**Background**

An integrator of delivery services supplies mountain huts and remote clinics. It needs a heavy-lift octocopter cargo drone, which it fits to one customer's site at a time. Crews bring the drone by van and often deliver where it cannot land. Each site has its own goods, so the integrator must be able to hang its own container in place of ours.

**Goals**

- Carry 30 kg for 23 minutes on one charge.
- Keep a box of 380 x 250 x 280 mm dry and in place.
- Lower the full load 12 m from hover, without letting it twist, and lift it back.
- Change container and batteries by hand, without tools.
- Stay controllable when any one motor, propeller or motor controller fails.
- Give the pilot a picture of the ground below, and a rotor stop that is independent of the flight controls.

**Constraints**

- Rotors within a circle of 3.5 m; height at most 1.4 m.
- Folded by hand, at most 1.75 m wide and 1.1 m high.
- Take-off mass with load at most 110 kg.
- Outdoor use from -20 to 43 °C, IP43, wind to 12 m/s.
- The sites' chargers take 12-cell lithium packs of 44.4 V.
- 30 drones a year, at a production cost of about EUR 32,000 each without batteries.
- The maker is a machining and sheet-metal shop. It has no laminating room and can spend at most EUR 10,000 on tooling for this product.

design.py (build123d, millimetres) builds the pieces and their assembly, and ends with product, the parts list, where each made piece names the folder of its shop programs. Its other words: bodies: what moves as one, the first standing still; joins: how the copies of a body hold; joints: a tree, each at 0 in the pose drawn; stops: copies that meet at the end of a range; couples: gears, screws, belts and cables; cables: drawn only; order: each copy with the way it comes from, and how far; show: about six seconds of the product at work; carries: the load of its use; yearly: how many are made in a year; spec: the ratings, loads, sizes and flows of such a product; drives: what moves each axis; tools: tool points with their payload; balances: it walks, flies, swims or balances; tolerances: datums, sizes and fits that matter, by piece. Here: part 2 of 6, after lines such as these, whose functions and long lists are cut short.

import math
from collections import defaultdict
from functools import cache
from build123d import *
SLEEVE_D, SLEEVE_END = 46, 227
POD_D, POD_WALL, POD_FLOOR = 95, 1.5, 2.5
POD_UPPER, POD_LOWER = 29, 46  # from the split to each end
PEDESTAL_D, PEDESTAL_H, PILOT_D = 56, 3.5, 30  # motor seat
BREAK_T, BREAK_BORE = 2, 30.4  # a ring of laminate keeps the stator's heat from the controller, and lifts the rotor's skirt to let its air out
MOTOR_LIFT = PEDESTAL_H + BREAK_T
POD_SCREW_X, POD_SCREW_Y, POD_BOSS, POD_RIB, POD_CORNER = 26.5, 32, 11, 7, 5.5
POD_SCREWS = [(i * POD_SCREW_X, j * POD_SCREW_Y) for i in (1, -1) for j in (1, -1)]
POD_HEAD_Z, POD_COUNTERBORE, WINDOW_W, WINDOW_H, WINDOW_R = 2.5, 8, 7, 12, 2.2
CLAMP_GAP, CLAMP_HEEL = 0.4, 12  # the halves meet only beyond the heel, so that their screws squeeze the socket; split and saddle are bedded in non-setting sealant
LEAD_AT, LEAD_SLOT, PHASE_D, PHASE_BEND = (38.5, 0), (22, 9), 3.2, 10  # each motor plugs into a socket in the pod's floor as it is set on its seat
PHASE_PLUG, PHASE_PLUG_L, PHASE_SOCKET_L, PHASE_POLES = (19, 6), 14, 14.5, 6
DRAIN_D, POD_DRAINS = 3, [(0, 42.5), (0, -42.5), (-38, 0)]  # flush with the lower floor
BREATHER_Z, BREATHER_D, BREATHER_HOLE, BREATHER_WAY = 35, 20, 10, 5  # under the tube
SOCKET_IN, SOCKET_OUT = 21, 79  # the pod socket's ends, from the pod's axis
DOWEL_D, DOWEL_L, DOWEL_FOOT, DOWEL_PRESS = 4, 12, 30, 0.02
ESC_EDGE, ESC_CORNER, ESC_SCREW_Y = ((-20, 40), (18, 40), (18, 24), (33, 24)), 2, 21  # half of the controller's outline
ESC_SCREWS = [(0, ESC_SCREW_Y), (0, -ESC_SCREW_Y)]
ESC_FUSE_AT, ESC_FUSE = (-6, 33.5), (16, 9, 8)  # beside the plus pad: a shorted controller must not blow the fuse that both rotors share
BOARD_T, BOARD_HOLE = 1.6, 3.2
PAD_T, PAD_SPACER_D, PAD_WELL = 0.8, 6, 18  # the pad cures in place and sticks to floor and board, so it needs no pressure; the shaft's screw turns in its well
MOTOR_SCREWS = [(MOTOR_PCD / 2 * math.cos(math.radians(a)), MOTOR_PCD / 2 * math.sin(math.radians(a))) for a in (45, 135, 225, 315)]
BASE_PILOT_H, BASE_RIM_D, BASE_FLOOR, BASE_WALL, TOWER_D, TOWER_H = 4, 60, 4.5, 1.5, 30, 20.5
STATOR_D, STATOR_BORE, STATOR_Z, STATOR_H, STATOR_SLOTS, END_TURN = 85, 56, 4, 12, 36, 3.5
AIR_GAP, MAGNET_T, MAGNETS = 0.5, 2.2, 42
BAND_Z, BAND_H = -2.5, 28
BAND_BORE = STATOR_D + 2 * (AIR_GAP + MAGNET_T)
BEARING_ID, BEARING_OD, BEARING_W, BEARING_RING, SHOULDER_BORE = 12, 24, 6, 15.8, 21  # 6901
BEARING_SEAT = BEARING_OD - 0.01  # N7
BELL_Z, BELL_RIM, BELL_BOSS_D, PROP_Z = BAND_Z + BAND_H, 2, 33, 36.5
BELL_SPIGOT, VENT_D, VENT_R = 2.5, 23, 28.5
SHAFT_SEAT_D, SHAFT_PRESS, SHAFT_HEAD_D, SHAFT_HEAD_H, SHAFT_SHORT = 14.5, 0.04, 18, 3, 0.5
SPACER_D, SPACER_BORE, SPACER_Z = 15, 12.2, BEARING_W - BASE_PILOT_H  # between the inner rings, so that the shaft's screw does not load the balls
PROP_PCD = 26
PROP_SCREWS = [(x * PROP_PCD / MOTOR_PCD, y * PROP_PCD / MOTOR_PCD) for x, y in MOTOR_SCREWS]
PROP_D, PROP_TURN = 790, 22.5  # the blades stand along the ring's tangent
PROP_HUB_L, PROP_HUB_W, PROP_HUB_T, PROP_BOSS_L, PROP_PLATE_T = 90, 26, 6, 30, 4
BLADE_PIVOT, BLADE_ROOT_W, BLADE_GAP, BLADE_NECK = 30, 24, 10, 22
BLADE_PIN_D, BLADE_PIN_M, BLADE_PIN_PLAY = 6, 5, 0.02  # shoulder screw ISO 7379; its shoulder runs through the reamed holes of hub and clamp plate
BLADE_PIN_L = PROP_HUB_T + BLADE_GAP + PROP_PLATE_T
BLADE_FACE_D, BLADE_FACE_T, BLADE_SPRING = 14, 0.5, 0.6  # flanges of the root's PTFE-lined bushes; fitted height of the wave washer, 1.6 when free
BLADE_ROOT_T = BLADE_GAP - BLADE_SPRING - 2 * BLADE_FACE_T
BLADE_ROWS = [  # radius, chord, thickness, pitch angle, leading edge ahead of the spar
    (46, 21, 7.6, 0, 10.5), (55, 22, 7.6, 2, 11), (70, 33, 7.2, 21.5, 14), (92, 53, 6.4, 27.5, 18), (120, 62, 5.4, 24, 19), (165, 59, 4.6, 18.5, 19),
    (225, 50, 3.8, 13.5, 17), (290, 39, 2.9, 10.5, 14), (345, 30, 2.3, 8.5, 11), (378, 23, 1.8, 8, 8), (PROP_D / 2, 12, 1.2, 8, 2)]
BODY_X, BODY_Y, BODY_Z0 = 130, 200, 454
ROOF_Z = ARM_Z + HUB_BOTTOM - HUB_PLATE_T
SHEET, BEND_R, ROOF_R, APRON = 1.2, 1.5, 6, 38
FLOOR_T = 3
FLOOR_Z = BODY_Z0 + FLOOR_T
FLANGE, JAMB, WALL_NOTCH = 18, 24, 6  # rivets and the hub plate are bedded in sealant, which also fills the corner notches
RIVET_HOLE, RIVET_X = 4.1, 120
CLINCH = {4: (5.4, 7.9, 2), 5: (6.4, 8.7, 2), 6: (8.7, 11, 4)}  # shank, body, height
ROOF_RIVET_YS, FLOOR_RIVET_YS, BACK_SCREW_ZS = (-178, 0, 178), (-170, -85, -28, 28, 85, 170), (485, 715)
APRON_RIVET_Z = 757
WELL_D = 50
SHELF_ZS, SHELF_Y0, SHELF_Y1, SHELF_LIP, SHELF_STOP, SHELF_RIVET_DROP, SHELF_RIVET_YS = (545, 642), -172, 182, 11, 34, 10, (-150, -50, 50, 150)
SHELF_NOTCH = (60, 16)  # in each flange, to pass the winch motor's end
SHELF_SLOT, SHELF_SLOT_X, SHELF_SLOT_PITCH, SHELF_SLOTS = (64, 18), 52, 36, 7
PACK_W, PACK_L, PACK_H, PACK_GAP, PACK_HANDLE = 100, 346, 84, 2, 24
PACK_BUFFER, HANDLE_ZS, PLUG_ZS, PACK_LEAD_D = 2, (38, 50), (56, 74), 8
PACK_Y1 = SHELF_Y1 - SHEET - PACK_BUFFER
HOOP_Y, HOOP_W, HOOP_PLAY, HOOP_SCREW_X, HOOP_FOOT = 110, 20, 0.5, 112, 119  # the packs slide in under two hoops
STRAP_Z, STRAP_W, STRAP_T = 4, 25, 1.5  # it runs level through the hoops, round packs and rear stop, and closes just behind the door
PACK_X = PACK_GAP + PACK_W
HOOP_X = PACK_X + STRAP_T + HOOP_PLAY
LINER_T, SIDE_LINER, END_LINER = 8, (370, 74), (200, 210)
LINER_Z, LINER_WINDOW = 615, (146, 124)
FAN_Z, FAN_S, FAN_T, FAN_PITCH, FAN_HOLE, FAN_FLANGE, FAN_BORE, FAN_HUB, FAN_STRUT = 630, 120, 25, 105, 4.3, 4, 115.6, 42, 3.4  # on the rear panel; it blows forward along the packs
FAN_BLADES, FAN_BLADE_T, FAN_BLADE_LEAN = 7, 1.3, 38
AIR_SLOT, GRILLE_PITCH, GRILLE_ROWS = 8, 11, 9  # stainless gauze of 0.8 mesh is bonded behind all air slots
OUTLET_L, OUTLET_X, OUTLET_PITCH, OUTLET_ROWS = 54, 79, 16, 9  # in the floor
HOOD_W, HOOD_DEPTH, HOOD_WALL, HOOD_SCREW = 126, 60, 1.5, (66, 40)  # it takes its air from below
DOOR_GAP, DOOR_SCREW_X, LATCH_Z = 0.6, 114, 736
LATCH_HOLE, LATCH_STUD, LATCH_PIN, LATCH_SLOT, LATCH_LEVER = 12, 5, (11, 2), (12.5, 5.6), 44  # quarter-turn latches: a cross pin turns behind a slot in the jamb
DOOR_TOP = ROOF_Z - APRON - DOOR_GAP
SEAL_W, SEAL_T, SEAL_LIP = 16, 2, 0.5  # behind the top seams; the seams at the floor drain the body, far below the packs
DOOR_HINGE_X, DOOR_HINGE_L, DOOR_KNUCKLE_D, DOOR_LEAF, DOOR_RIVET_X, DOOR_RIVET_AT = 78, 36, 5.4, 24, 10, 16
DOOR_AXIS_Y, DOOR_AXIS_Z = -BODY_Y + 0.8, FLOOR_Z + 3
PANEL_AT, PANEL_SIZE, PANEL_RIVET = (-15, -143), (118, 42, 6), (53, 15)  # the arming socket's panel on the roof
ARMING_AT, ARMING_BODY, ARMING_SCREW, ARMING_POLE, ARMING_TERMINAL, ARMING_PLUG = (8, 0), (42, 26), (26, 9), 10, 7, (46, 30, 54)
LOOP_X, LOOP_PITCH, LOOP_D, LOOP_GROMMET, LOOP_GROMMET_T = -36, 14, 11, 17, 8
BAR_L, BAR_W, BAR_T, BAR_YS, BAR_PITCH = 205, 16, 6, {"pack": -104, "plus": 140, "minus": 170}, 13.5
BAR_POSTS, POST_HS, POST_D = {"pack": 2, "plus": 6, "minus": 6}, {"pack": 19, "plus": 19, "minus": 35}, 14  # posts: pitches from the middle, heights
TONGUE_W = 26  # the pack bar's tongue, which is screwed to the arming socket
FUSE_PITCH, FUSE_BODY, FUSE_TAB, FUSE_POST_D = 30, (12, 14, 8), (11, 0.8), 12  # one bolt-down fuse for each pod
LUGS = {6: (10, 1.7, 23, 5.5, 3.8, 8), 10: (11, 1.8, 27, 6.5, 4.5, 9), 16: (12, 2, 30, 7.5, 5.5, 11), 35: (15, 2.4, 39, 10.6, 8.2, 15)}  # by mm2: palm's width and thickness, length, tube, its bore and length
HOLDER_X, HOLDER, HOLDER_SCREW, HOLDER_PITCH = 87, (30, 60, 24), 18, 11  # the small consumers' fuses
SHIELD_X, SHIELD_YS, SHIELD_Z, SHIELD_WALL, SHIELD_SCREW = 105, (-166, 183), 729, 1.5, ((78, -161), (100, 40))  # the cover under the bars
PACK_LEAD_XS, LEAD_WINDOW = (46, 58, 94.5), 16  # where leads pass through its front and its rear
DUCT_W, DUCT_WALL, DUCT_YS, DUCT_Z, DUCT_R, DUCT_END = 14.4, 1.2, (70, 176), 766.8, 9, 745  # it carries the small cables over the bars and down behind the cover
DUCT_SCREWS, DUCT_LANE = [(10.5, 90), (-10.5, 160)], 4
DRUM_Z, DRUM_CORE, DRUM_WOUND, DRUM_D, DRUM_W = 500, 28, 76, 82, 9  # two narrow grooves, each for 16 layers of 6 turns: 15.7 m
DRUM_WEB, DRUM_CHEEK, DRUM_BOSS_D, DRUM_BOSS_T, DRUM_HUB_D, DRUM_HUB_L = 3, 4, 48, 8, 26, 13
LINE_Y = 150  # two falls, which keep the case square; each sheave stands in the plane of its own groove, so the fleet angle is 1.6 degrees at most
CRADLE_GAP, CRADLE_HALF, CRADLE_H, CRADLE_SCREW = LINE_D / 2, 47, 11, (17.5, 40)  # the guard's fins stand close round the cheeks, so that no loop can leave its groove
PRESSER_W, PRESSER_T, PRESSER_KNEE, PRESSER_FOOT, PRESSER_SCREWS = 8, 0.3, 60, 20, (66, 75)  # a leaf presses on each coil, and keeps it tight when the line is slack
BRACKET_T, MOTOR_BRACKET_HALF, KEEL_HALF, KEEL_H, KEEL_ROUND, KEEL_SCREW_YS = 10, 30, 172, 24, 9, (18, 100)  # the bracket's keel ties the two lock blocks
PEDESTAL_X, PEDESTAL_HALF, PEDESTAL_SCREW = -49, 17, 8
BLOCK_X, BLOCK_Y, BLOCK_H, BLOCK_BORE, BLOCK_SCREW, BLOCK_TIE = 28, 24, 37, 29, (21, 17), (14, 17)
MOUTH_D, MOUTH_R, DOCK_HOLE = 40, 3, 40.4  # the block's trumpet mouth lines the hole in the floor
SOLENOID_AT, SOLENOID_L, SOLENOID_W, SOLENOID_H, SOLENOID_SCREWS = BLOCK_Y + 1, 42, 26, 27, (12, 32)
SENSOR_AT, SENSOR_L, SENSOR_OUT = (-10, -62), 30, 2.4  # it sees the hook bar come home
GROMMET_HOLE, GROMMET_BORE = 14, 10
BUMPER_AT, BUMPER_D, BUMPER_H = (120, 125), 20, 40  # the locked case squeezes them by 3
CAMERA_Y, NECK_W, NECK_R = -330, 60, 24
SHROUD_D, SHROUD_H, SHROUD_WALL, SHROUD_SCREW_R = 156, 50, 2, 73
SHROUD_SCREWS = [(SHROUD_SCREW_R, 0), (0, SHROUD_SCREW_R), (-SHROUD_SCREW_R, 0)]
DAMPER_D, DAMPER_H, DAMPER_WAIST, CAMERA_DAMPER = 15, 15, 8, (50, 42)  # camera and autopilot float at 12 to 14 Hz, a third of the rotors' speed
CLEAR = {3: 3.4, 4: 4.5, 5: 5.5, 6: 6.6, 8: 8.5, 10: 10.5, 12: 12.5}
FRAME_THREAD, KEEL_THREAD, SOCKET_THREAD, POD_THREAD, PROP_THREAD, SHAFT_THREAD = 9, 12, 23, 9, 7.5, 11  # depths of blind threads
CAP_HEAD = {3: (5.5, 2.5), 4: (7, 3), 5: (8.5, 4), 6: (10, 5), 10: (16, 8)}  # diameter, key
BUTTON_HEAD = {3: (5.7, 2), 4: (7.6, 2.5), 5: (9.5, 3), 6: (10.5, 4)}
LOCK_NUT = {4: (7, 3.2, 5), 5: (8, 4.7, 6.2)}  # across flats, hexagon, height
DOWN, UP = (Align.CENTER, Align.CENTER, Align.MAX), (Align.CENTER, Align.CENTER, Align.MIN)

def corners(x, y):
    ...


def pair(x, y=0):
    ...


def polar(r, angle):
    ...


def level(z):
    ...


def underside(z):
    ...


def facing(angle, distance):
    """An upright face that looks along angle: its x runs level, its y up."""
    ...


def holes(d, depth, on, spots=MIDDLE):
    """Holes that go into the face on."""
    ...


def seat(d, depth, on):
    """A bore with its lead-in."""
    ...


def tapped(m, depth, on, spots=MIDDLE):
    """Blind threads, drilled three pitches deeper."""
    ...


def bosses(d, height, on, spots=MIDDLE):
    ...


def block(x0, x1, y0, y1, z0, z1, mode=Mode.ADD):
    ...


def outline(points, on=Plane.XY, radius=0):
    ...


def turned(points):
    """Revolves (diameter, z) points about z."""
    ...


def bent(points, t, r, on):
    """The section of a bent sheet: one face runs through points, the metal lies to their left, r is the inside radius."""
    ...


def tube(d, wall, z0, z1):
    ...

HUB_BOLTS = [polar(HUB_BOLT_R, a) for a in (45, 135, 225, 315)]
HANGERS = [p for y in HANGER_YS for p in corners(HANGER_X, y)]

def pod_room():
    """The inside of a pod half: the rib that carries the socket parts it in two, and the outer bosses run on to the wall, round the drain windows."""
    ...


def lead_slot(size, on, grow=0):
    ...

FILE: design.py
def pod_half(height):
    """The split lies on z = 0, the motor's seat towards +z, the arm towards -x."""
    face = level(height + PEDESTAL_H)
    with BuildPart() as part:
        Cylinder(POD_D / 2, height, align=UP)
        bosses(PEDESTAL_D, PEDESTAL_H, level(height))
        extrude(pod_room(), height - POD_FLOOR, mode=Mode.SUBTRACT)
        holes(SLEEVE_D, POD_D / 2 - SOCKET_IN, facing(180, POD_D / 2))
        seat(PILOT_D, PEDESTAL_H + POD_FLOOR, face)
        holes(4, PEDESTAL_H + POD_FLOOR, face, MOTOR_SCREWS)
        holes(3, PEDESTAL_H + POD_FLOOR, face, ESC_SCREWS)
        extrude(lead_slot(LEAD_SLOT, level(height)), -POD_FLOOR, mode=Mode.SUBTRACT)
    return part.part


def pod_windows():
    """They drain the outer screws' counterbores."""
    with BuildSketch(facing(0, POD_SCREW_X)) as windows:
        with Locations(*pair(POD_SCREW_Y, POD_HEAD_Z + WINDOW_H / 2 + 0.5)):
            RectangleRounded(WINDOW_W, WINDOW_H, WINDOW_R)
    return windows.sketch


@cache
def make_upper_pod_half():
    with BuildPart() as part:
        add(pod_half(POD_UPPER))
        block(-POD_D, CLAMP_HEEL, -POD_D, POD_D, 0, CLAMP_GAP, Mode.SUBTRACT)
        holes(CLEAR[4], POD_UPPER, level(POD_UPPER), POD_SCREWS)
        holes(POD_COUNTERBORE, POD_UPPER - POD_HEAD_Z, level(POD_UPPER), POD_SCREWS)
        extrude(pod_windows(), POD_D, mode=Mode.SUBTRACT)
    return part.part


@cache
def make_lower_pod_half():
    with BuildPart() as part:
        add(pod_half(POD_LOWER))
        tapped(4, POD_THREAD, underside(0), POD_SCREWS)
        holes(DOWEL_D - DOWEL_PRESS, DOWEL_FOOT, underside(0), [(-POD_SCREW_X, 0)])
        holes(DRAIN_D, POD_FLOOR, level(POD_LOWER), POD_DRAINS)
        holes(BREATHER_HOLE, 2 * POD_WALL, facing(180, POD_D / 2), [(0, BREATHER_Z)])
        holes(BREATHER_WAY, POD_D / 2, facing(180, POD_D / 2), [(0, BREATHER_Z)])
    return part.part


@cache
def make_pod_breather():
    """A membrane under its cap lets vapour out and no water in."""
    wall, lip = POD_WALL + 0.4, BREATHER_HOLE + 1
    with BuildPart() as part:
        turned([(0, 3), (BREATHER_D - 6, 3), (BREATHER_D, 1.5), (BREATHER_D, 0), (BREATHER_HOLE, 0), (BREATHER_HOLE, -wall), (lip, -wall), (lip - 2, -wall - 3), (7.6, -wall - 3), (7.6, 1), (0, 1)])
    return part.part


@cache
def make_phase_socket():
    """Its flange lies on the pod's end, z = 0."""
    with BuildPart() as part:
        extrude(lead_slot(LEAD_SLOT, Plane.XY, 2), 0.8)
        extrude(lead_slot(LEAD_SLOT, Plane.XY, -0.1), -PHASE_SOCKET_L)
        extrude(lead_slot(PHASE_PLUG, level(1), 0.4), MOTOR_LIFT - PHASE_PLUG_L - 1.5, mode=Mode.SUBTRACT)
    return part.part


@cache
def make_pod_dowel():
    with BuildPart() as part:
        Cylinder(DOWEL_D / 2, DOWEL_L, align=UP)
        chamfer(part.edges().filter_by(GeomType.CIRCLE), 0.4)
    return part.part


def controller_plate(t, hole):
    with BuildPart() as part:
        extrude(outline([*((x, -y) for x, y in ESC_EDGE), *ESC_EDGE[::-1]], radius=ESC_CORNER), t)
        holes(hole, t, level(t), ESC_SCREWS)
    return part.part


@cache
def make_speed_controller():
    return controller_plate(BOARD_T, BOARD_HOLE)


@cache
def make_controller_fuse():
    """Stands on the board, z = 0."""
    with BuildPart() as part:
        Box(*ESC_FUSE, align=UP)
    return part.part


@cache
def make_thermal_pad():
    with BuildPart() as part:
        add(controller_plate(PAD_T, PAD_SPACER_D + 0.4))
        holes(PAD_WELL, PAD_T, level(PAD_T))
    return part.part


@cache
def make_heat_break():
    with BuildPart() as part:
        tube(PEDESTAL_D, (PEDESTAL_D - BREAK_BORE) / 2, 0, BREAK_T)
        holes(CLEAR[4], BREAK_T, level(BREAK_T), MOTOR_SCREWS)
    return part.part


# ================================================================ motors and propellers
BASE_OUTSIDE = [(PILOT_D - 1.06, -BASE_PILOT_H), (PILOT_D - 0.06, 0.5 - BASE_PILOT_H), (PILOT_D - 0.06, 0), (BASE_RIM_D, 0), (BASE_RIM_D, STATOR_Z), (STATOR_BORE - 0.06, STATOR_Z),
                (STATOR_BORE - 0.06, STATOR_Z + STATOR_H - 0.5), (STATOR_BORE - 1.06, STATOR_Z + STATOR_H), (TOWER_D, STATOR_Z + STATOR_H), (TOWER_D, TOWER_H)]
BASE_INSIDE = [(BEARING_OD + 0.8, TOWER_H), (BEARING_SEAT, TOWER_H - 0.4), (BEARING_SEAT, TOWER_H - BEARING_W), (SHOULDER_BORE, TOWER_H - BEARING_W),
               (SHOULDER_BORE, BEARING_W - BASE_PILOT_H), (BEARING_SEAT, BEARING_W - BASE_PILOT_H), (BEARING_SEAT, 0.4 - BASE_PILOT_H), (BEARING_OD + 0.8, -BASE_PILOT_H)]


@cache
def make_motor_base():
    with BuildPart() as part:
        turned(BASE_OUTSIDE + BASE_INSIDE)
        with BuildSketch(level(BASE_FLOOR)):
            Circle(STATOR_BORE / 2 - BASE_WALL)
            Circle(TOWER_D / 2, mode=Mode.SUBTRACT)
        extrude(amount=TOWER_H, mode=Mode.SUBTRACT)
        holes(CLEAR[4], BASE_FLOOR, level(BASE_FLOOR), MOTOR_SCREWS)
    return part.part


@cache
def make_motor_stator():
    with BuildPart() as part:
        with BuildSketch(level(STATOR_Z)):
            Circle(STATOR_D / 2)
            Circle(STATOR_BORE / 2, mode=Mode.SUBTRACT)
            with PolarLocations(STATOR_D / 2, STATOR_SLOTS):
                Rectangle(3, 1.8, mode=Mode.SUBTRACT)
        extrude(amount=STATOR_H)
        for z, s in ((STATOR_Z, -1), (STATOR_Z + STATOR_H, 1)):  # the end windings
            turned([(63, z), (81, z), (81, z + s * 2), (78, z + s * END_TURN), (66, z + s * END_TURN), (63, z + s * 2)])
        extrude(lead_slot(PHASE_PLUG, level(STATOR_Z)), -STATOR_Z - PHASE_PLUG_L)  # its plug
    return part.part


@cache
def make_motor_rotor():
    """The bright steel ring with its magnets."""
    with BuildPart() as part:
        tube(POD_D, (POD_D - BAND_BORE) / 2, BAND_Z, BELL_Z)
        with BuildSketch(level(STATOR_Z - 0.5)):
            with PolarLocations(STATOR_D / 2 + AIR_GAP + MAGNET_T / 2 + 0.1, MAGNETS):
                Rectangle(MAGNET_T + 0.2, 5)
        extrude(amount=STATOR_H + 1)
    return part.part


BELL_OUTSIDE = [(BAND_BORE - 1.06, BELL_Z - BELL_SPIGOT), (BAND_BORE - 0.06, BELL_Z - BELL_SPIGOT + 0.5), (BAND_BORE - 0.06, BELL_Z), (POD_D, BELL_Z), (POD_D, BELL_Z + 1), (POD_D - 2, BELL_Z + BELL_RIM),
                (BELL_BOSS_D, BELL_Z + BELL_RIM), (BELL_BOSS_D, PROP_Z)]
BELL_INSIDE = [(SHAFT_SEAT_D + 1, PROP_Z), (SHAFT_SEAT_D, PROP_Z - 0.5), (SHAFT_SEAT_D, BELL_Z - BELL_SPIGOT)]
SEAT_HOLES = [polar(PROP_PCD / 2, PROP_TURN + 45 * k) for k in range(8)]  # a propeller takes every second one
VENTS = [polar(VENT_R, a) for a in (45, 135, 225, 315)]  # a driver reaches the motor's screws through them


@cache
def make_motor_bell():
    with BuildPart() as part:
        turned(BELL_OUTSIDE + BELL_INSIDE)
        holes(VENT_D, BELL_RIM + BELL_SPIGOT, level(BELL_Z + BELL_RIM), VENTS)
        tapped(3, PROP_THREAD, level(PROP_Z), SEAT_HOLES)
    return part.part


SHAFT_END = SHAFT_SHORT - BASE_PILOT_H
SHAFT_OUTSIDE = [(BEARING_ID - 1, SHAFT_END), (BEARING_ID, SHAFT_END + 0.5), (BEARING_ID, TOWER_H), (SHAFT_SEAT_D + SHAFT_PRESS - 0.6, TOWER_H), (SHAFT_SEAT_D + SHAFT_PRESS, TOWER_H + 1), (SHAFT_SEAT_D + SHAFT_PRESS, PROP_Z),
                 (SHAFT_HEAD_D - 0.05, PROP_Z), (SHAFT_HEAD_D - 0.05, PROP_Z + SHAFT_HEAD_H - 0.5), (SHAFT_HEAD_D - 1.05, PROP_Z + SHAFT_HEAD_H)]


@cache
def make_motor_shaft():
    with BuildPart() as part:
        turned([(0, SHAFT_END), *SHAFT_OUTSIDE, (0, PROP_Z + SHAFT_HEAD_H)])
        tapped(5, SHAFT_THREAD, underside(SHAFT_END))
    return part.part


@cache
def make_bearing_spacer():
    with BuildPart() as part:
        tube(SPACER_D, (SPACER_D - SPACER_BORE) / 2, SPACER_Z, TOWER_H - BEARING_W)
    return part.part


@cache
def make_bearing_inner_ring():
    with BuildPart() as part:
        tube(BEARING_RING, (BEARING_RING - BEARING_ID) / 2, 0, BEARING_W)
    return part.part


@cache
def make_bearing_outer_ring():
    """With its balls and seals."""
    with BuildPart() as part:
        turned([(BEARING_OD, 0), (BEARING_OD, BEARING_W), (SHOULDER_BORE - 0.6, BEARING_W), (SHOULDER_BORE - 0.6, BEARING_W - 0.3), (BEARING_RING + 0.1, BEARING_W - 0.3),
                (BEARING_RING + 0.1, 0.3), (SHOULDER_BORE - 0.6, 0.3), (SHOULDER_BORE - 0.6, 0)])
    return part.part


@cache
def make_propeller_hub():
    with BuildPart() as part:
        with BuildSketch():
            SlotOverall(PROP_HUB_L, PROP_HUB_W)
        extrude(amount=PROP_HUB_T)
        block(-PROP_BOSS_L / 2, PROP_BOSS_L / 2, -PROP_HUB_W / 2, PROP_HUB_W / 2, PROP_HUB_T, PROP_HUB_T + BLADE_GAP)
        top = level(PROP_HUB_T + BLADE_GAP)
        seat(SHAFT_HEAD_D, PROP_HUB_T + BLADE_GAP, underside(0))
        holes(CLEAR[3], PROP_HUB_T + BLADE_GAP, top, PROP_SCREWS)
        holes(BLADE_PIN_D, PROP_HUB_T, level(PROP_HUB_T), pair(BLADE_PIVOT))
    return part.part


@cache
def make_propeller_clamp_plate():
    with BuildPart() as part:
        with BuildSketch():
            SlotOverall(PROP_HUB_L, PROP_HUB_W)
        extrude(amount=PROP_PLATE_T)
        holes(CLEAR[3], PROP_PLATE_T, level(PROP_PLATE_T), PROP_SCREWS)
        holes(BLADE_PIN_D, PROP_PLATE_T, level(PROP_PLATE_T), pair(BLADE_PIVOT))
        holes(10, PROP_PLATE_T, level(PROP_PLATE_T))
    return part.part


def aerofoil(r, chord, thick, angle, lead, hand):
    """The blade's section at radius r; near the root it is still an ellipse."""
    wing = min(max((r - BLADE_ROWS[1][0]) / 40, 0), 1)
    points = []
    for k in range(12):
        s, side = (1 - math.cos(k * math.pi / 6)) / 2, math.sin(k * math.pi / 6)
        z = thick / 2 * side * (1 + wing * (0.45 - 1.1 * s)) + wing * 0.16 * chord * s * (1 - s)
        p = Vector(lead - s * chord, z).rotate(Axis.Z, angle)
        points.append((hand * p.X, p.Y))
    x = r - BLADE_PIVOT
    halves = [Edge.make_spline([(x, *p) for p in side], parameters=list(range(7))) for side in (points[:7], points[6:] + points[:1])]
    return Face(Wire(halves))


def blade(hand):
    """Along +x from its bolt; hand 1 lifts when it turns anticlockwise, seen from above."""
    with BuildPart() as part:
        loft([aerofoil(*row, hand) for row in BLADE_ROWS])
        Cylinder(BLADE_ROOT_W / 2, BLADE_ROOT_T)
        block(0, BLADE_NECK, -BLADE_ROOT_W / 2, BLADE_ROOT_W / 2, -BLADE_ROOT_T / 2, BLADE_ROOT_T / 2)
        Cylinder(BLADE_FACE_D / 2, BLADE_ROOT_T + 2 * BLADE_FACE_T)
        holes(BLADE_PIN_D + 0.04, BLADE_GAP, level(BLADE_GAP / 2))
    return part.part


@cache
def make_propeller_blade_ccw():
    return blade(1)


@cache
def make_propeller_blade_cw():
    return blade(-1)


# ================================================================ screws, nuts and rivets
def screw(m, length, head, key, height):
    with BuildPart() as part:
        turned([(0, -length), (0.77 * m, -length), (m, 0.12 * m - length), (m, 0), *head, (0, height)])
        with BuildSketch(level(height)):
            RegularPolygon(key / 2, 6, major_radius=False)
        extrude(amount=-0.55 * height, mode=Mode.SUBTRACT)
    return part.part


@cache
def make_cap_screw(m, length):
    d, key = CAP_HEAD[m]
    return screw(m, length, [(d, 0), (d, 0.9 * m), (0.9 * d, m)], key, m)


@cache
def make_button_screw(m, length):
    d, key = BUTTON_HEAD[m]
    return screw(m, length, [(d, 0), (d, 0.08 * m), (0.85 * d, 0.3 * m), (0.5 * d, 0.55 * m)], key, 0.55 * m)


@cache
def make_blade_bolt():
    """The foot of its shoulder lies on z = 0."""
    d, m, top = BLADE_PIN_D - BLADE_PIN_PLAY, BLADE_PIN_M, BLADE_PIN_L
    with BuildPart() as part:
        turned([(0, -9.5), (m - 1, -9.5), (m, -9), (m, -2.4), (3.86, -2.4), (3.86, 0), (d, 0), (d, top), (10, top), (10, top + 4.1), (9.2, top + 4.5), (0, top + 4.5)])
        with BuildSketch(level(top + 4.5)):
            RegularPolygon(1.5, 6, major_radius=False)
        extrude(amount=-2.4, mode=Mode.SUBTRACT)
    return part.part


@cache
def make_antenna_screw():
    """Knurled, with a collar: DIN 464."""
    with BuildPart() as part:
        turned([(0, -8), (2.3, -8), (3, -7.6), (3, 0), (6, 0), (6, 5), (12, 5), (12, 7.5), (0, 7.5)])
    return part.part


@cache
def make_tapping_screw():
    return screw(2.9, 9.5, [(5.5, 0), (5.5, 1.2), (3.6, 2.1)], 2, 2.1)


@cache
def make_nut(m, flats, height, collar=0):
    with BuildPart() as part:
        with BuildSketch():
            RegularPolygon(flats / 2, 6, major_radius=False)
        extrude(amount=height)
        if collar:
            bosses(0.93 * flats, collar - height, level(height))
        holes(m, 2 * m, level(max(height, collar)))
    return part.part


def make_lock_nut(m):
    return make_nut(m, *LOCK_NUT[m])


@cache
def make_washer(bore, d, t):
    with BuildPart() as part:
        tube(d, (d - bore) / 2, 0, t)
    return part.part


@cache
def make_rivet(d, grip, flange=2):
    """A blind rivet as set."""
    with BuildPart() as part:
        turned([(0.6 * d, 0.42 * d), (0.67 * flange * d, 0.34 * d), (flange * d, 0.14 * d), (flange * d, 0), (d, 0), (d, -grip), (1.4 * d, -grip), (1.4 * d, -grip - 0.5 * d), (d, -grip - d), (0, -grip - d), (0, 0.2 * d), (0.6 * d, 0.2 * d)])
    return part.part


@cache
def make_grommet(hole, bore, panel, flange):
    """Pushed in from +z, until its tapered lip springs out behind the panel."""
    lip = hole + 1.2
    with BuildPart() as part:
        turned([(bore, 1.2), (flange - 1, 1.2), (flange, 0.6), (flange, 0), (hole, 0), (hole, -panel), (lip, -panel), (lip - 2.4, -panel - 3), (bore, -panel - 3)])
    return part.part


@cache
def make_damper():
    with BuildPart() as part:
        turned([(0, 0), (DAMPER_D, 0), (DAMPER_D, 1.5), (DAMPER_WAIST, DAMPER_H / 3), (DAMPER_WAIST, 2 * DAMPER_H / 3), (DAMPER_D, DAMPER_H - 1.5), (DAMPER_D, DAMPER_H), (0, DAMPER_H)])
        holes(4, 5.5, level(DAMPER_H))
        holes(4, 5.5, underside(0))
    return part.part


# ================================================================ body
WALL_Y, WALL_TOP = BODY_Y - SHEET, ROOF_Z - SHEET
ROOF_RIVETS = [p for y in ROOF_RIVET_YS for p in pair(RIVET_X, y)]
FLOOR_RIVETS = [p for y in FLOOR_RIVET_YS for p in pair(RIVET_X, y)]
PANEL_RIVETS = [(PANEL_AT[0] + x, PANEL_AT[1] + y) for x, y in corners(*PANEL_RIVET)]
LOOP_HOLES = [(LOOP_X + s * LOOP_PITCH / 2, 0) for s in (1, -1)]
ARMING_FIXINGS = [(s * ARMING_SCREW[0], s * ARMING_SCREW[1]) for s in (1, -1)]
ARMING_SCREWS = [(ARMING_AT[0] + x, ARMING_AT[1] + y) for x, y in ARMING_FIXINGS]
POD_LUGS = ((1, 2), (-1, -2), (-3, -4), (3, 4))  # the two pods of each fork, in pitches from the bars' middle
PODS, PACK_LUGS = [k for fork in POD_LUGS for k in fork], (5, 7, -5, -7)
TERMINALS = {"pack": {**dict.fromkeys(PACK_LUGS, 16), 3: 6}, "plus": {-5: 35, -7: 35}, "fuse": dict.fromkeys(PODS, 10), "minus": {**dict.fromkeys(PODS, 10), **dict.fromkeys(PACK_LUGS, 16), 0: 6}}  # pitches: mm2
POSTS = {bar: pair(BAR_POSTS[bar] * BAR_PITCH, y) for bar, y in BAR_YS.items()}
BAR_THREADS = {bar: [(k * BAR_PITCH, 0) for k in TERMINALS[bar]] for bar in ("pack", "minus")}  # plus and minus bar are the same piece
TONGUE_AT = (PANEL_AT[0] + ARMING_AT[0], PANEL_AT[1] + ARMING_AT[1] - BAR_YS["pack"])
TONGUE_HOLES = [(TONGUE_AT[0] + x, TONGUE_AT[1]) for x in (ARMING_TERMINAL, -ARMING_TERMINAL)]
FUSE_Y, FUSE_POST_H = BAR_YS["plus"] - FUSE_PITCH, POST_HS["plus"] + BAR_T
FUSE_POSTS = [(k * BAR_PITCH, FUSE_Y) for k in PODS]
ROOF_SCREWS = [p for spots in POSTS.values() for p in spots] + [(HOLDER_X, s * HOLDER_SCREW) for s in (1, -1)]
SHIELD_SCREWS = [p for x, y in SHIELD_SCREW for p in pair(x, y)]
DOOR_RIVET_XS = [s * DOOR_HINGE_X + x for s in (1, -1) for x in (DOOR_RIVET_X, -DOOR_RIVET_X)]
BACK_SCREWS = [p for z in BACK_SCREW_ZS for p in pair(DOOR_SCREW_X, z)]
FAN_SCREWS, HOOD_SCREWS = corners(FAN_PITCH / 2, FAN_PITCH / 2), corners(*HOOD_SCREW)
HOOP_SCREWS = corners(HOOP_SCREW_X, HOOP_Y)
GROOVES = [s * (DRUM_W + DRUM_WEB) / 2 for s in (1, -1)]
DOCKS = list(zip(GROOVES, (LINE_Y, -LINE_Y)))
KEEL_X = GROOVES[0] + BLOCK_X  # the keel lies against the rear block, and against two spacers at the front one
KEEL_SPACER = GROOVES[0] - GROOVES[1]
KEEL_YS = [s * y for y in KEEL_SCREW_YS for s in (1, -1)]
KEEL_SCREWS = [(KEEL_X + BRACKET_T / 2, y) for y in KEEL_YS]
KEEL_TIES = [(y + s * BLOCK_TIE[0], FLOOR_Z + BLOCK_TIE[1] - DRUM_Z) for _, y in DOCKS for s in (1, -1)]  # in the plane of the drum
PEDESTAL_SCREWS = [(PEDESTAL_X + BRACKET_T / 2, s * PEDESTAL_SCREW) for s in (1, -1)]
BLOCK_SCREWS = [(u + x, v + y) for u, v in DOCKS for x, y in corners(*BLOCK_SCREW)]
SOLENOID_HOLES = [(x, math.copysign(LINE_Y - SOLENOID_AT - along, y)) for along in SOLENOID_SCREWS for x, y in DOCKS]
PRESSER_HOLES = [(x, -math.copysign(along, y)) for along in PRESSER_SCREWS for x, y in DOCKS]  # each leaf comes from the side away from its groove's fall
CAMERA_LEAD_AT = (0, -BODY_Y + 16)
FAN_FACE = facing(90, BODY_Y).shift_origin((0, BODY_Y, FAN_Z))


def slots(size, on, spots, rotation=0):
    with BuildSketch(on) as sketch:
        with Locations(*spots):
            SlotOverall(*size, rotation=rotation)
    return sketch.sketch


@cache
def make_side_wall():
    """The right one; the left one is the same, turned about z."""
    x = BODY_X
    y, z0, z1, ends = WALL_Y - WALL_NOTCH, FLOOR_Z + WALL_NOTCH, WALL_TOP - WALL_NOTCH, (FLOOR_Z + WALL_TOP) / 2
    with BuildPart() as part:
        extrude(bent([(x - FLANGE, FLOOR_Z), (x, FLOOR_Z), (x, WALL_TOP), (x - FLANGE, WALL_TOP)], SHEET, BEND_R, Plane.XZ), y, both=True)
        extrude(bent([(x - JAMB, -WALL_Y), (x, -WALL_Y), (x, WALL_Y), (x - JAMB, WALL_Y)], SHEET, BEND_R, level(ends)), (z1 - z0) / 2, both=True)
        holes(RIVET_HOLE, SHEET, level(WALL_TOP), [p for p in ROOF_RIVETS if p[0] > 0])
        holes(CLINCH[5][0], SHEET, level(WALL_TOP), [p for p in HANGERS if p[0] > 0])
        holes(RIVET_HOLE, SHEET, level(FLOOR_Z + SHEET), [p for p in FLOOR_RIVETS if p[0] > 0])
        holes(CLINCH[4][0], SHEET, level(FLOOR_Z + SHEET), corners(*BUMPER_AT)[:2])
        holes(RIVET_HOLE, SHEET, facing(0, x), [(y, z - SHELF_RIVET_DROP) for z in SHELF_ZS for y in SHELF_RIVET_YS])
        for angle, s in ((-90, 1), (90, -1)):
            holes(RIVET_HOLE, SHEET, facing(angle, WALL_Y), [(s * RIVET_X, APRON_RIVET_Z)])
            holes(CLINCH[4][0], SHEET, facing(angle, WALL_Y), [(s * DOOR_SCREW_X, z) for z in BACK_SCREW_ZS])
            extrude(slots(LATCH_SLOT, facing(angle, WALL_Y), [(s * DOOR_SCREW_X, LATCH_Z)], 90), -SHEET, mode=Mode.SUBTRACT)
    return part.part

@cache
def make_roof():
    top = level(ROOF_Z)
    with BuildPart() as part:
        extrude(bent([(BODY_Y, ROOF_Z - APRON), (BODY_Y, ROOF_Z), (-BODY_Y, ROOF_Z), (-BODY_Y, ROOF_Z - APRON)], SHEET, ROOF_R, Plane.YZ), BODY_X, both=True)
        holes(WELL_D + 6, SHEET, top)  # wider than the hub plate's well, so that no cable meets its edge
        holes(CLINCH[6][0], SHEET, top, HUB_BOLTS)
        holes(CLEAR[6], SHEET, top, FUSE_POSTS)
        holes(CLEAR[5], SHEET, top, HANGERS)
        holes(CLEAR[4], SHEET, top, ROOF_SCREWS)
        holes(CLEAR[3], SHEET, top, SHIELD_SCREWS + DUCT_SCREWS + [(PANEL_AT[0] + x, PANEL_AT[1] + y) for x, y in ARMING_SCREWS])
        holes(RIVET_HOLE, SHEET, top, ROOF_RIVETS + PANEL_RIVETS)
        with BuildSketch(top):
            with Locations(PANEL_AT):
                with Locations(ARMING_AT):
                    RectangleRounded(ARMING_BODY[0] + 2, ARMING_BODY[1] + 2, 4)
                with Locations((LOOP_X, 0)):
                    SlotCenterToCenter(LOOP_PITCH, LOOP_GROMMET + 0.4)
        extrude(amount=-SHEET, mode=Mode.SUBTRACT)
        for angle in (90, -90):
            holes(RIVET_HOLE, SHEET, facing(angle, BODY_Y), pair(RIVET_X, APRON_RIVET_Z))
    return part.part


@cache
def make_body_floor():
    """Its tongue carries the camera."""
    top = level(FLOOR_T)
    with BuildPart() as part:
        with BuildSketch() as plan:
            RectangleRounded(2 * BODY_X, 2 * BODY_Y, 3)
            with Locations((0, CAMERA_Y)):
                Circle(SHROUD_D / 2)
            with Locations((0, CAMERA_Y / 2)):
                Rectangle(NECK_W, -CAMERA_Y)
            necks = plan.vertices().filter_by_position(Axis.X, -NECK_W, NECK_W).filter_by_position(Axis.Y, CAMERA_Y, -BODY_Y).group_by(Axis.Y)
            fillet(necks[0], NECK_R)
            fillet(plan.vertices().filter_by_position(Axis.X, -NECK_W, NECK_W).filter_by_position(Axis.Y, -BODY_Y - 1, -BODY_Y + 1), 5)
        extrude(amount=FLOOR_T)
        holes(RIVET_HOLE, FLOOR_T, top, FLOOR_RIVETS + [(x, DOOR_AXIS_Y + DOOR_RIVET_AT) for x in DOOR_RIVET_XS])
        holes(DOCK_HOLE, FLOOR_T, top, DOCKS)
        holes(8, FLOOR_T, top, [SENSOR_AT])
        holes(3, FLOOR_T, top, PRESSER_HOLES)
        with BuildSketch(top):
            with GridLocations(2 * OUTLET_X, OUTLET_PITCH, 2, OUTLET_ROWS):
                SlotOverall(OUTLET_L, AIR_SLOT)
        extrude(amount=-FLOOR_T, mode=Mode.SUBTRACT)
        holes(CLEAR[5], FLOOR_T, top, KEEL_SCREWS + PEDESTAL_SCREWS + BLOCK_SCREWS)
        holes(CLEAR[4], FLOOR_T, top, corners(*BUMPER_AT) + [(x, CAMERA_Y + y) for x, y in corners(*CAMERA_DAMPER)])
        holes(CLEAR[3], FLOOR_T, top, SOLENOID_HOLES + corners(*CRADLE_SCREW) + [(x, CAMERA_Y + y) for x, y in SHROUD_SCREWS])
        holes(GROMMET_HOLE, FLOOR_T, top, [CAMERA_LEAD_AT])
    return part.part


@cache
def make_rear_panel():
    with BuildPart() as part:
        extrude(outline([(-BODY_X, FLOOR_Z + DOOR_GAP), (BODY_X, FLOOR_Z + DOOR_GAP), (BODY_X, DOOR_TOP), (-BODY_X, DOOR_TOP)], facing(90, WALL_Y), 2), SHEET)
        holes(CLEAR[4], SHEET, facing(90, BODY_Y), BACK_SCREWS)
        holes(CLEAR[4], SHEET, FAN_FACE, FAN_SCREWS)
        holes(CLEAR[3], SHEET, FAN_FACE, HOOD_SCREWS)
        for k in range(GRILLE_ROWS):
            up = (k - (GRILLE_ROWS - 1) / 2) * GRILLE_PITCH
            chord = 2 * math.sqrt(((FAN_BORE - AIR_SLOT) / 2) ** 2 - up**2) + AIR_SLOT
            extrude(slots((math.floor(chord), AIR_SLOT), FAN_FACE, [(0, up)]), -SHEET, mode=Mode.SUBTRACT)
    return part.part


@cache
def make_fan_frame():
    """It blows towards its struts, which lie on z = 0."""
    with BuildPart() as part:
        with BuildSketch(Plane.XY, level(FAN_T - FAN_FLANGE)):
            RectangleRounded(FAN_S, FAN_S, 6)
        extrude(amount=FAN_FLANGE)
        bosses(FAN_S - 0.4, FAN_T, Plane.XY)
        holes(FAN_BORE, FAN_T, level(FAN_T))
        bosses(FAN_HUB, FAN_STRUT, Plane.XY)
        with PolarLocations(0, 2, angular_range=180):
            Box(FAN_BORE + 1, 4.4, FAN_STRUT, align=UP)
        holes(FAN_HOLE, FAN_T, level(FAN_T), FAN_SCREWS)
    return part.part


@cache
def make_fan_rotor():
    low, high = FAN_STRUT + 0.4, FAN_T - 0.5
    with BuildPart() as part:
        bosses(FAN_HUB, high - low, level(low))
        fillet(part.edges().sort_by(Axis.Z)[-1], 1.5)
        with PolarLocations(0, FAN_BLADES), Locations(Pos(0, 0, (low + high) / 2) * Rot(FAN_BLADE_LEAN, 0, 0) * Pos(FAN_HUB / 2 - 2, 0)):
            Box(FAN_BORE / 2 - FAN_HUB / 2 - 1, 20, FAN_BLADE_T, align=(Align.MIN, Align.CENTER, Align.CENTER))
    return part.part


@cache
def make_fan_hood():
    """Its rim lies on z = 0, and y is up."""
    half, inside = HOOD_W / 2, HOOD_W / 2 - HOOD_WALL
    with BuildPart() as part:
        with BuildSketch():
            RectangleRounded(HOOD_W, HOOD_W, 5)
        extrude(amount=HOOD_DEPTH)
        bosses(8, 12, Plane.XY, HOOD_SCREWS)
        with BuildSketch():
            RectangleRounded(2 * inside, 2 * inside, 5 - HOOD_WALL)
        extrude(amount=HOOD_DEPTH - HOOD_WALL, mode=Mode.SUBTRACT)
        holes(2.3, 12, level(12), HOOD_SCREWS)
        with Locations((0, -half, (FAN_T + HOOD_DEPTH) / 2)), GridLocations(AIR_SLOT + 2, 0, 11, 1):
            Box(AIR_SLOT, 4 * HOOD_WALL, HOOD_DEPTH - FAN_T - 2 * HOOD_WALL - 1, mode=Mode.SUBTRACT)
    return part.part


@cache
def make_battery_door():
    with BuildPart() as part:
        extrude(outline([(-BODY_X, FLOOR_Z + DOOR_GAP), (BODY_X, FLOOR_Z + DOOR_GAP), (BODY_X, DOOR_TOP), (-BODY_X, DOOR_TOP)], facing(-90, WALL_Y), 2), SHEET)
        for x in (DOOR_HINGE_X, -DOOR_HINGE_X):
            block(x - DOOR_HINGE_L / 2 - 1, x + DOOR_HINGE_L / 2 + 1, -BODY_Y, -WALL_Y, FLOOR_Z, DOOR_AXIS_Z + DOOR_KNUCKLE_D / 2 + DOOR_GAP, Mode.SUBTRACT)
        holes(LATCH_HOLE, SHEET, facing(-90, BODY_Y), pair(DOOR_SCREW_X, LATCH_Z))
        holes(RIVET_HOLE, SHEET, facing(-90, BODY_Y), [(x, DOOR_AXIS_Z + DOOR_RIVET_AT) for x in DOOR_RIVET_XS])
    return part.part


@cache
def make_door_seal():
    """Stuck inside the roof's apron, which lies on z = 0 above y = 0; the door squeezes its lip."""
    half = BODY_X - JAMB - 0.2
    with BuildPart() as part:
        block(-half, half, -SEAL_W / 2, SEAL_W / 2, 0, SEAL_T)
        block(-half, half, -SEAL_W / 2, -SEAL_W / 4, -SEAL_LIP, 0)
    return part.part


def hinge_leaf(length, leaf, back, t, knuckle, middle, rivets, rivet_at, hole):
    """The pin runs along x. The leaf reaches along +y and its back lies on z = back; the outer leaf carries the pin."""
    third, r = length / 6, knuckle / 2
    with BuildPart() as part:
        block(-length / 2, length / 2, r + 0.3, leaf, back, back + t)
        for x0, x1 in [(0.1 - third, third - 0.1)] if middle else [(-length / 2, -third), (third, length / 2)]:
            block(x0, x1, 0, r + 1, back, back + t)
            bosses(knuckle, x1 - x0, Plane.YZ.offset(x0))
        if middle:
            holes(2.6, length, Plane.YZ.offset(length / 2))
        else:
            bosses(2.5, length, Plane.YZ.offset(-length / 2))
        holes(hole, t, level(back + t), [(x, rivet_at) for x in rivets])
    return part.part


@cache
def make_door_hinge_fixed_leaf():
    return hinge_leaf(DOOR_HINGE_L, DOOR_LEAF, FLOOR_Z - DOOR_AXIS_Z, SHEET, DOOR_KNUCKLE_D, False, (DOOR_RIVET_X, -DOOR_RIVET_X), DOOR_RIVET_AT, RIVET_HOLE)


@cache
def make_door_hinge_moving_leaf():
    return hinge_leaf(DOOR_HINGE_L, DOOR_LEAF, -WALL_Y - DOOR_AXIS_Y, SHEET, DOOR_KNUCKLE_D, True, (DOOR_RIVET_X, -DOOR_RIVET_X), DOOR_RIVET_AT, RIVET_HOLE)


@cache
def make_latch_housing():
    """Its knurl is pressed into the door, whose face lies on z = 0; it holds the spring that draws the stud."""
    knurl = LATCH_HOLE + 0.08
    with BuildPart() as part:
        turned([(LATCH_STUD + 0.1, 0.1 - SHEET), (knurl, 0.1 - SHEET), (knurl, 0), (LATCH_HOLE + 3, 0), (LATCH_HOLE + 3, 2), (LATCH_STUD + 0.1, 2)])
    return part.part


@cache
def make_latch_lever():
    length, d = LATCH_PIN
    with BuildPart() as part:
        turned([(0, -7), (LATCH_STUD - 2, -7), (LATCH_STUD, -5.5), (LATCH_STUD, 2), (11, 2), (11, 6), (8, 7.5), (0, 7.5)])
        extrude(outline([(0, -5), (LATCH_LEVER, -5), (LATCH_LEVER, 5), (0, 5)], level(2.5), 2), 3)
        bosses(d, length, facing(0, -length / 2), [(0, -2 * SHEET - d / 2)])
    return part.part


@cache
def make_clinch_nut(m):
    shank, body, height = CLINCH[m]
    with BuildPart() as part:
        turned([(m, -0.9), (shank, -0.9), (shank, 0), (body, 0), (body, height), (m, height)])
    return part.part


@cache
def make_battery_shelf():
    """Its top lies on z = 0."""
    x = BODY_X - SHEET
    with BuildPart() as part:
        y0, y1 = SHELF_Y0 + 6, SHELF_Y1 - 6
        extrude(bent([(x, -FLANGE), (x, 0), (-x, 0), (-x, -FLANGE)], SHEET, BEND_R, Plane.XZ.offset(-y1)), y1 - y0, dir=(0, -1, 0))
        extrude(bent([(SHELF_Y1 - SHEET, SHELF_STOP), (SHELF_Y1 - SHEET, 0), (SHELF_Y0, 0), (SHELF_Y0, -SHELF_LIP)], SHEET, BEND_R, Plane.YZ), PACK_X - 1, both=True)
        with BuildSketch():
            with Locations(*pair(SHELF_SLOT_X, SHELF_SLOT_PITCH / 2)), GridLocations(0, SHELF_SLOT_PITCH, 1, SHELF_SLOTS):
                SlotOverall(*SHELF_SLOT)
        extrude(amount=-SHEET, mode=Mode.SUBTRACT)
        holes(CLEAR[4], SHEET, Plane.XY, HOOP_SCREWS)
        extrude(slots(SHELF_NOTCH, facing(0, x), [(0, -FLANGE)]), -2 * x, mode=Mode.SUBTRACT)
        for s in (1, -1):
            holes(RIVET_HOLE, SHEET, facing(90 - s * 90, x), [(s * y, -SHELF_RIVET_DROP) for y in SHELF_RIVET_YS])
    return part.part


HOOP_TOP = PACK_H + HOOP_PLAY


@cache
def make_pack_hoop():
    """Its feet stand on z = 0."""
    side = [(-HOOP_FOOT, 0), (-HOOP_X, 0), (-HOOP_X, HOOP_TOP)]
    with BuildPart() as part:
        extrude(bent([*side, *((-x, z) for x, z in side[::-1])], SHEET, BEND_R, Plane.XZ), HOOP_W / 2, both=True)
        holes(CLINCH[4][0], SHEET, level(SHEET), pair(HOOP_SCREW_X))
    return part.part


@cache
def make_battery_pack():
    """Its rear face lies on y = 0; the handle and the socket face the door."""
    with BuildPart() as part:
        block(-PACK_W / 2, PACK_W / 2, -PACK_L, 0, 0, PACK_H)
        fillet(part.edges().filter_by(Axis.Y), 3)
        block(-30, 30, 0, PACK_BUFFER, STRAP_Z, STRAP_Z + STRAP_W)
        block(-36, 36, -PACK_L - PACK_HANDLE, -PACK_L, *HANDLE_ZS)
        block(-28, 28, -PACK_L - PACK_HANDLE + 7, -PACK_L, *HANDLE_ZS, Mode.SUBTRACT)
        block(-16, 16, -PACK_L - 18, -PACK_L, *PLUG_ZS)  # shrouded, keyed plug, seated
    return part.part


@cache
def make_battery_strap():
    w, front = 2 * PACK_X, PACK_Y1 - PACK_L
    with BuildPart() as part:
        with BuildSketch():
            with Locations((0, (SHELF_Y1 + front) / 2)):
                RectangleRounded(w + 2 * STRAP_T, SHELF_Y1 - front + 2 * STRAP_T, STRAP_T + 0.2)
                RectangleRounded(w, SHELF_Y1 - front, 0.2, mode=Mode.SUBTRACT)
        extrude(amount=STRAP_W)
    return part.part


def liner(w, h):
    with BuildPart() as part:
        with BuildSketch():
            RectangleRounded(w, h, 4)
        extrude(amount=LINER_T)
    return part.part


@cache
def make_side_liner():
    return liner(*SIDE_LINER)


@cache
def make_end_liner():
    return liner(*END_LINER)


@cache
def make_rear_liner():
    with BuildPart() as part:
        add(liner(*END_LINER))
        with BuildSketch():
            with Locations((0, FAN_Z - LINER_Z)):
                RectangleRounded(*LINER_WINDOW, 4)
        extrude(amount=LINER_T, mode=Mode.SUBTRACT)
    return part.part


@cache
def make_socket_panel():
    w, d, t = PANEL_SIZE
    with BuildPart() as part:
        with BuildSketch():
            RectangleRounded(w, d, 4)
            with Locations(ARMING_AT):
                RectangleRounded(ARMING_BODY[0] + 0.6, ARMING_BODY[1] + 0.6, 4.3, mode=Mode.SUBTRACT)
            with Locations((LOOP_X, 0)):
                SlotCenterToCenter(LOOP_PITCH, LOOP_GROMMET, mode=Mode.SUBTRACT)
        extrude(amount=t)
        holes(RIVET_HOLE, t, level(t), corners(*PANEL_RIVET))
        holes(3, t, level(t), ARMING_SCREWS)
    return part.part


@cache
def make_loop_grommet():
    """It lines the holes of both panel and roof."""
    t = LOOP_GROMMET_T
    with BuildPart() as part:
        with BuildSketch():
            with Locations((LOOP_X, 0)):
                SlotCenterToCenter(LOOP_PITCH, LOOP_GROMMET)
        extrude(amount=t)
        holes(LOOP_D, t, level(t), LOOP_HOLES)
    return part.part


ARMING_FOOT = -PANEL_SIZE[2] - SHEET - POST_HS["pack"]


@cache
def make_arming_socket():
    """The live half: its two contacts lie deep in their bores. The pack bar is screwed to its foot."""
    with BuildPart() as part:
        with BuildSketch(level(ARMING_FOOT)):
            RectangleRounded(*ARMING_BODY, 4)
        extrude(amount=6 - ARMING_FOOT)
        with BuildSketch():
            RectangleRounded(2 * ARMING_SCREW[0] + 8, ARMING_BODY[1] + 2, 4)
        extrude(amount=2)
        holes(CLEAR[3], 2, level(2), ARMING_FIXINGS)
        holes(10, 20, level(6), pair(ARMING_POLE))
        holes(6, FRAME_THREAD, underside(ARMING_FOOT), pair(ARMING_TERMINAL))
    return part.part


@cache
def make_arming_plug():
    """On the load's side, so that it is dead when it is pulled."""
    with BuildPart() as part:
        with BuildSketch(level(6)):
            RectangleRounded(*ARMING_PLUG[:2], 8)
        extrude(amount=ARMING_PLUG[2])
        chamfer(part.edges().group_by(Axis.Z)[-1], 5)
        bosses(10, 18, level(-12), pair(ARMING_POLE))
    return part.part


def copper_bar(name):
    with BuildPart() as part:
        with BuildSketch():
            RectangleRounded(BAR_L, BAR_W, 3)
        extrude(amount=BAR_T)
        holes(CLEAR[4], BAR_T, level(BAR_T), pair(BAR_POSTS[name] * BAR_PITCH))
        holes(6, BAR_T, level(BAR_T), BAR_THREADS[name])
    return part.part


@cache
def make_bus_bar():
    return copper_bar("minus")


@cache
def make_pack_bar():
    x, y = TONGUE_AT
    with BuildPart() as part:
        add(copper_bar("pack"))
        with BuildSketch():
            with Locations((x, (y - BAR_W / 2) / 2)):
                RectangleRounded(TONGUE_W, BAR_W / 2 - y, 3)
        extrude(amount=BAR_T)
        holes(CLEAR[6], BAR_T, level(BAR_T), TONGUE_HOLES)
    return part.part


@cache
def make_pod_fuse():
    """Its tabs lie on z = 0, and run along y."""
    width, t = FUSE_TAB
    with BuildPart() as part:
        with BuildSketch():
            RectangleRounded(width, FUSE_PITCH + width, 2)
        extrude(amount=t)
        with Locations((0, 0, t / 2)):
            Box(*FUSE_BODY)
        holes(6.4, t, level(t), [(0, FUSE_PITCH / 2), (0, -FUSE_PITCH / 2)])
    return part.part


@cache
def make_fuse_post():
    with BuildPart() as part:
        Cylinder(FUSE_POST_D / 2, FUSE_POST_H, align=DOWN)
        holes(6, 10, Plane.XY)
        holes(6, 10, underside(-FUSE_POST_H))
    return part.part


@cache
def make_terminal_cover():
    """A tub that hangs from the roof and shuts the bars off from the packs' bay; with the hoops out, it comes out through the door."""
    (y0, y1), x, t = SHIELD_YS, SHIELD_X, SHIELD_WALL
    with BuildPart() as part:
        block(-x, x, y0, y1, SHIELD_Z, WALL_TOP)
        block(t - x, x - t, y0 + t, y1 - t, SHIELD_Z + t, WALL_TOP, Mode.SUBTRACT)
        bosses(9, 12, underside(WALL_TOP), [(u, -v) for u, v in SHIELD_SCREWS])
        holes(2.3, 12, level(WALL_TOP), SHIELD_SCREWS)
        with Locations((0, y0), *(p for u in PACK_LEAD_XS for p in pair(u, y0))):
            Box(PACK_LEAD_D + 1, 20, 2 * WALL_TOP, mode=Mode.SUBTRACT)
        block(-LEAD_WINDOW / 2, LEAD_WINDOW / 2, y1 - t, y1, SHIELD_Z + 24, WALL_TOP, Mode.SUBTRACT)
        with Locations((0, 0, SHIELD_Z + t)), GridLocations(0, 20, 1, 15):  # vents, which also drain it
            Box(2 * x, 3, 30, align=UP, mode=Mode.SUBTRACT)
    return part.part


def duct_side(sink, top):
    """The duct from the side: its floor, sunk by sink, runs rearward and turns down over a saddle."""
    (y0, y1), r = DUCT_YS, DUCT_R - sink
    rear = y1 + DUCT_R + 2.5 * DUCT_LANE
    with BuildSketch(Plane.YZ) as side:
        add(outline([(y0, DUCT_Z - sink), (y0, top), (rear, top), (rear, DUCT_END), (y1 + r, DUCT_END), (y1 + r, DUCT_Z - sink)][::-1]))
        fillet(side.vertices().sort_by_distance((y1 + r, DUCT_Z - sink))[0], r)
        fillet(side.vertices().sort_by_distance((rear, top))[0], 2 * DUCT_R)
    return side.sketch


@cache
def make_cable_duct():
    """Open towards the roof, so that finished cables are laid in."""
    with BuildPart() as part:
        extrude(duct_side(DUCT_WALL, WALL_TOP), DUCT_W / 2, both=True)
        bosses(8, 12, underside(WALL_TOP), [(x, -y) for x, y in DUCT_SCREWS])
        extrude(duct_side(0, WALL_TOP), DUCT_W / 2 - DUCT_WALL, both=True, mode=Mode.SUBTRACT)
        holes(2.3, 12, level(WALL_TOP), DUCT_SCREWS)
    return part.part


@cache
def make_cable_lug(size):
    """Its palm lies on z = 0, and the wire leaves along +x."""
    width, t, length, d, bore, barrel = LUGS[size]
    mouth = Plane.YZ.offset(length - width / 2)
    with BuildPart() as part:
        bosses(width, t, Plane.XY)
        block(0, width / 2, -width / 2, width / 2, 0, t)
        extrude(outline([(width / 2, -width / 2), (length - width / 2 - barrel + 1, -d / 2), (length - width / 2 - barrel + 1, d / 2), (width / 2, width / 2)]), t)
        bosses(d, barrel, mouth.offset(-barrel), [(0, d / 2 + 0.1)])
        holes(bore, barrel - 1.5, mouth, [(0, d / 2 + 0.1)])
        holes(6.4, t, level(t))
    return part.part


@cache
def make_insulating_post(height):
    """Hangs from z = 0."""
    with BuildPart() as part:
        with BuildSketch():
            RegularPolygon(POST_D / 2, 6, major_radius=False)
        extrude(amount=-height)
        holes(4, 7, Plane.XY)
        holes(4, 7, underside(-height))
    return part.part


HOLDER_THREADS = [(0, HOLDER_SCREW), (0, -HOLDER_SCREW)]


@cache
def make_fuse_holder():
    """Hangs from z = 0; it is fed at its ends, and its five ways leave towards -x."""
    w, d, h = HOLDER
    with BuildPart() as part:
        block(-w / 2, w / 2, -d / 2, d / 2, 0, 4 - h)
        block(4 - w / 2, w / 2 - 4, 4 - d / 2, d / 2 - 4, 0, -h)  # its cap
        holes(4, 7, Plane.XY, HOLDER_THREADS)
    return part.part


# ================================================================ winch and cargo lock
DRUM_HALF = DRUM_WEB / 2 + DRUM_W + DRUM_CHEEK
DRUM_FACE = DRUM_HALF + DRUM_BOSS_T
DRUM_END, DRUM_PIN_AT = -DRUM_FACE - DRUM_HUB_L, -DRUM_FACE - DRUM_HUB_L / 2  # the hub lies towards the pedestal
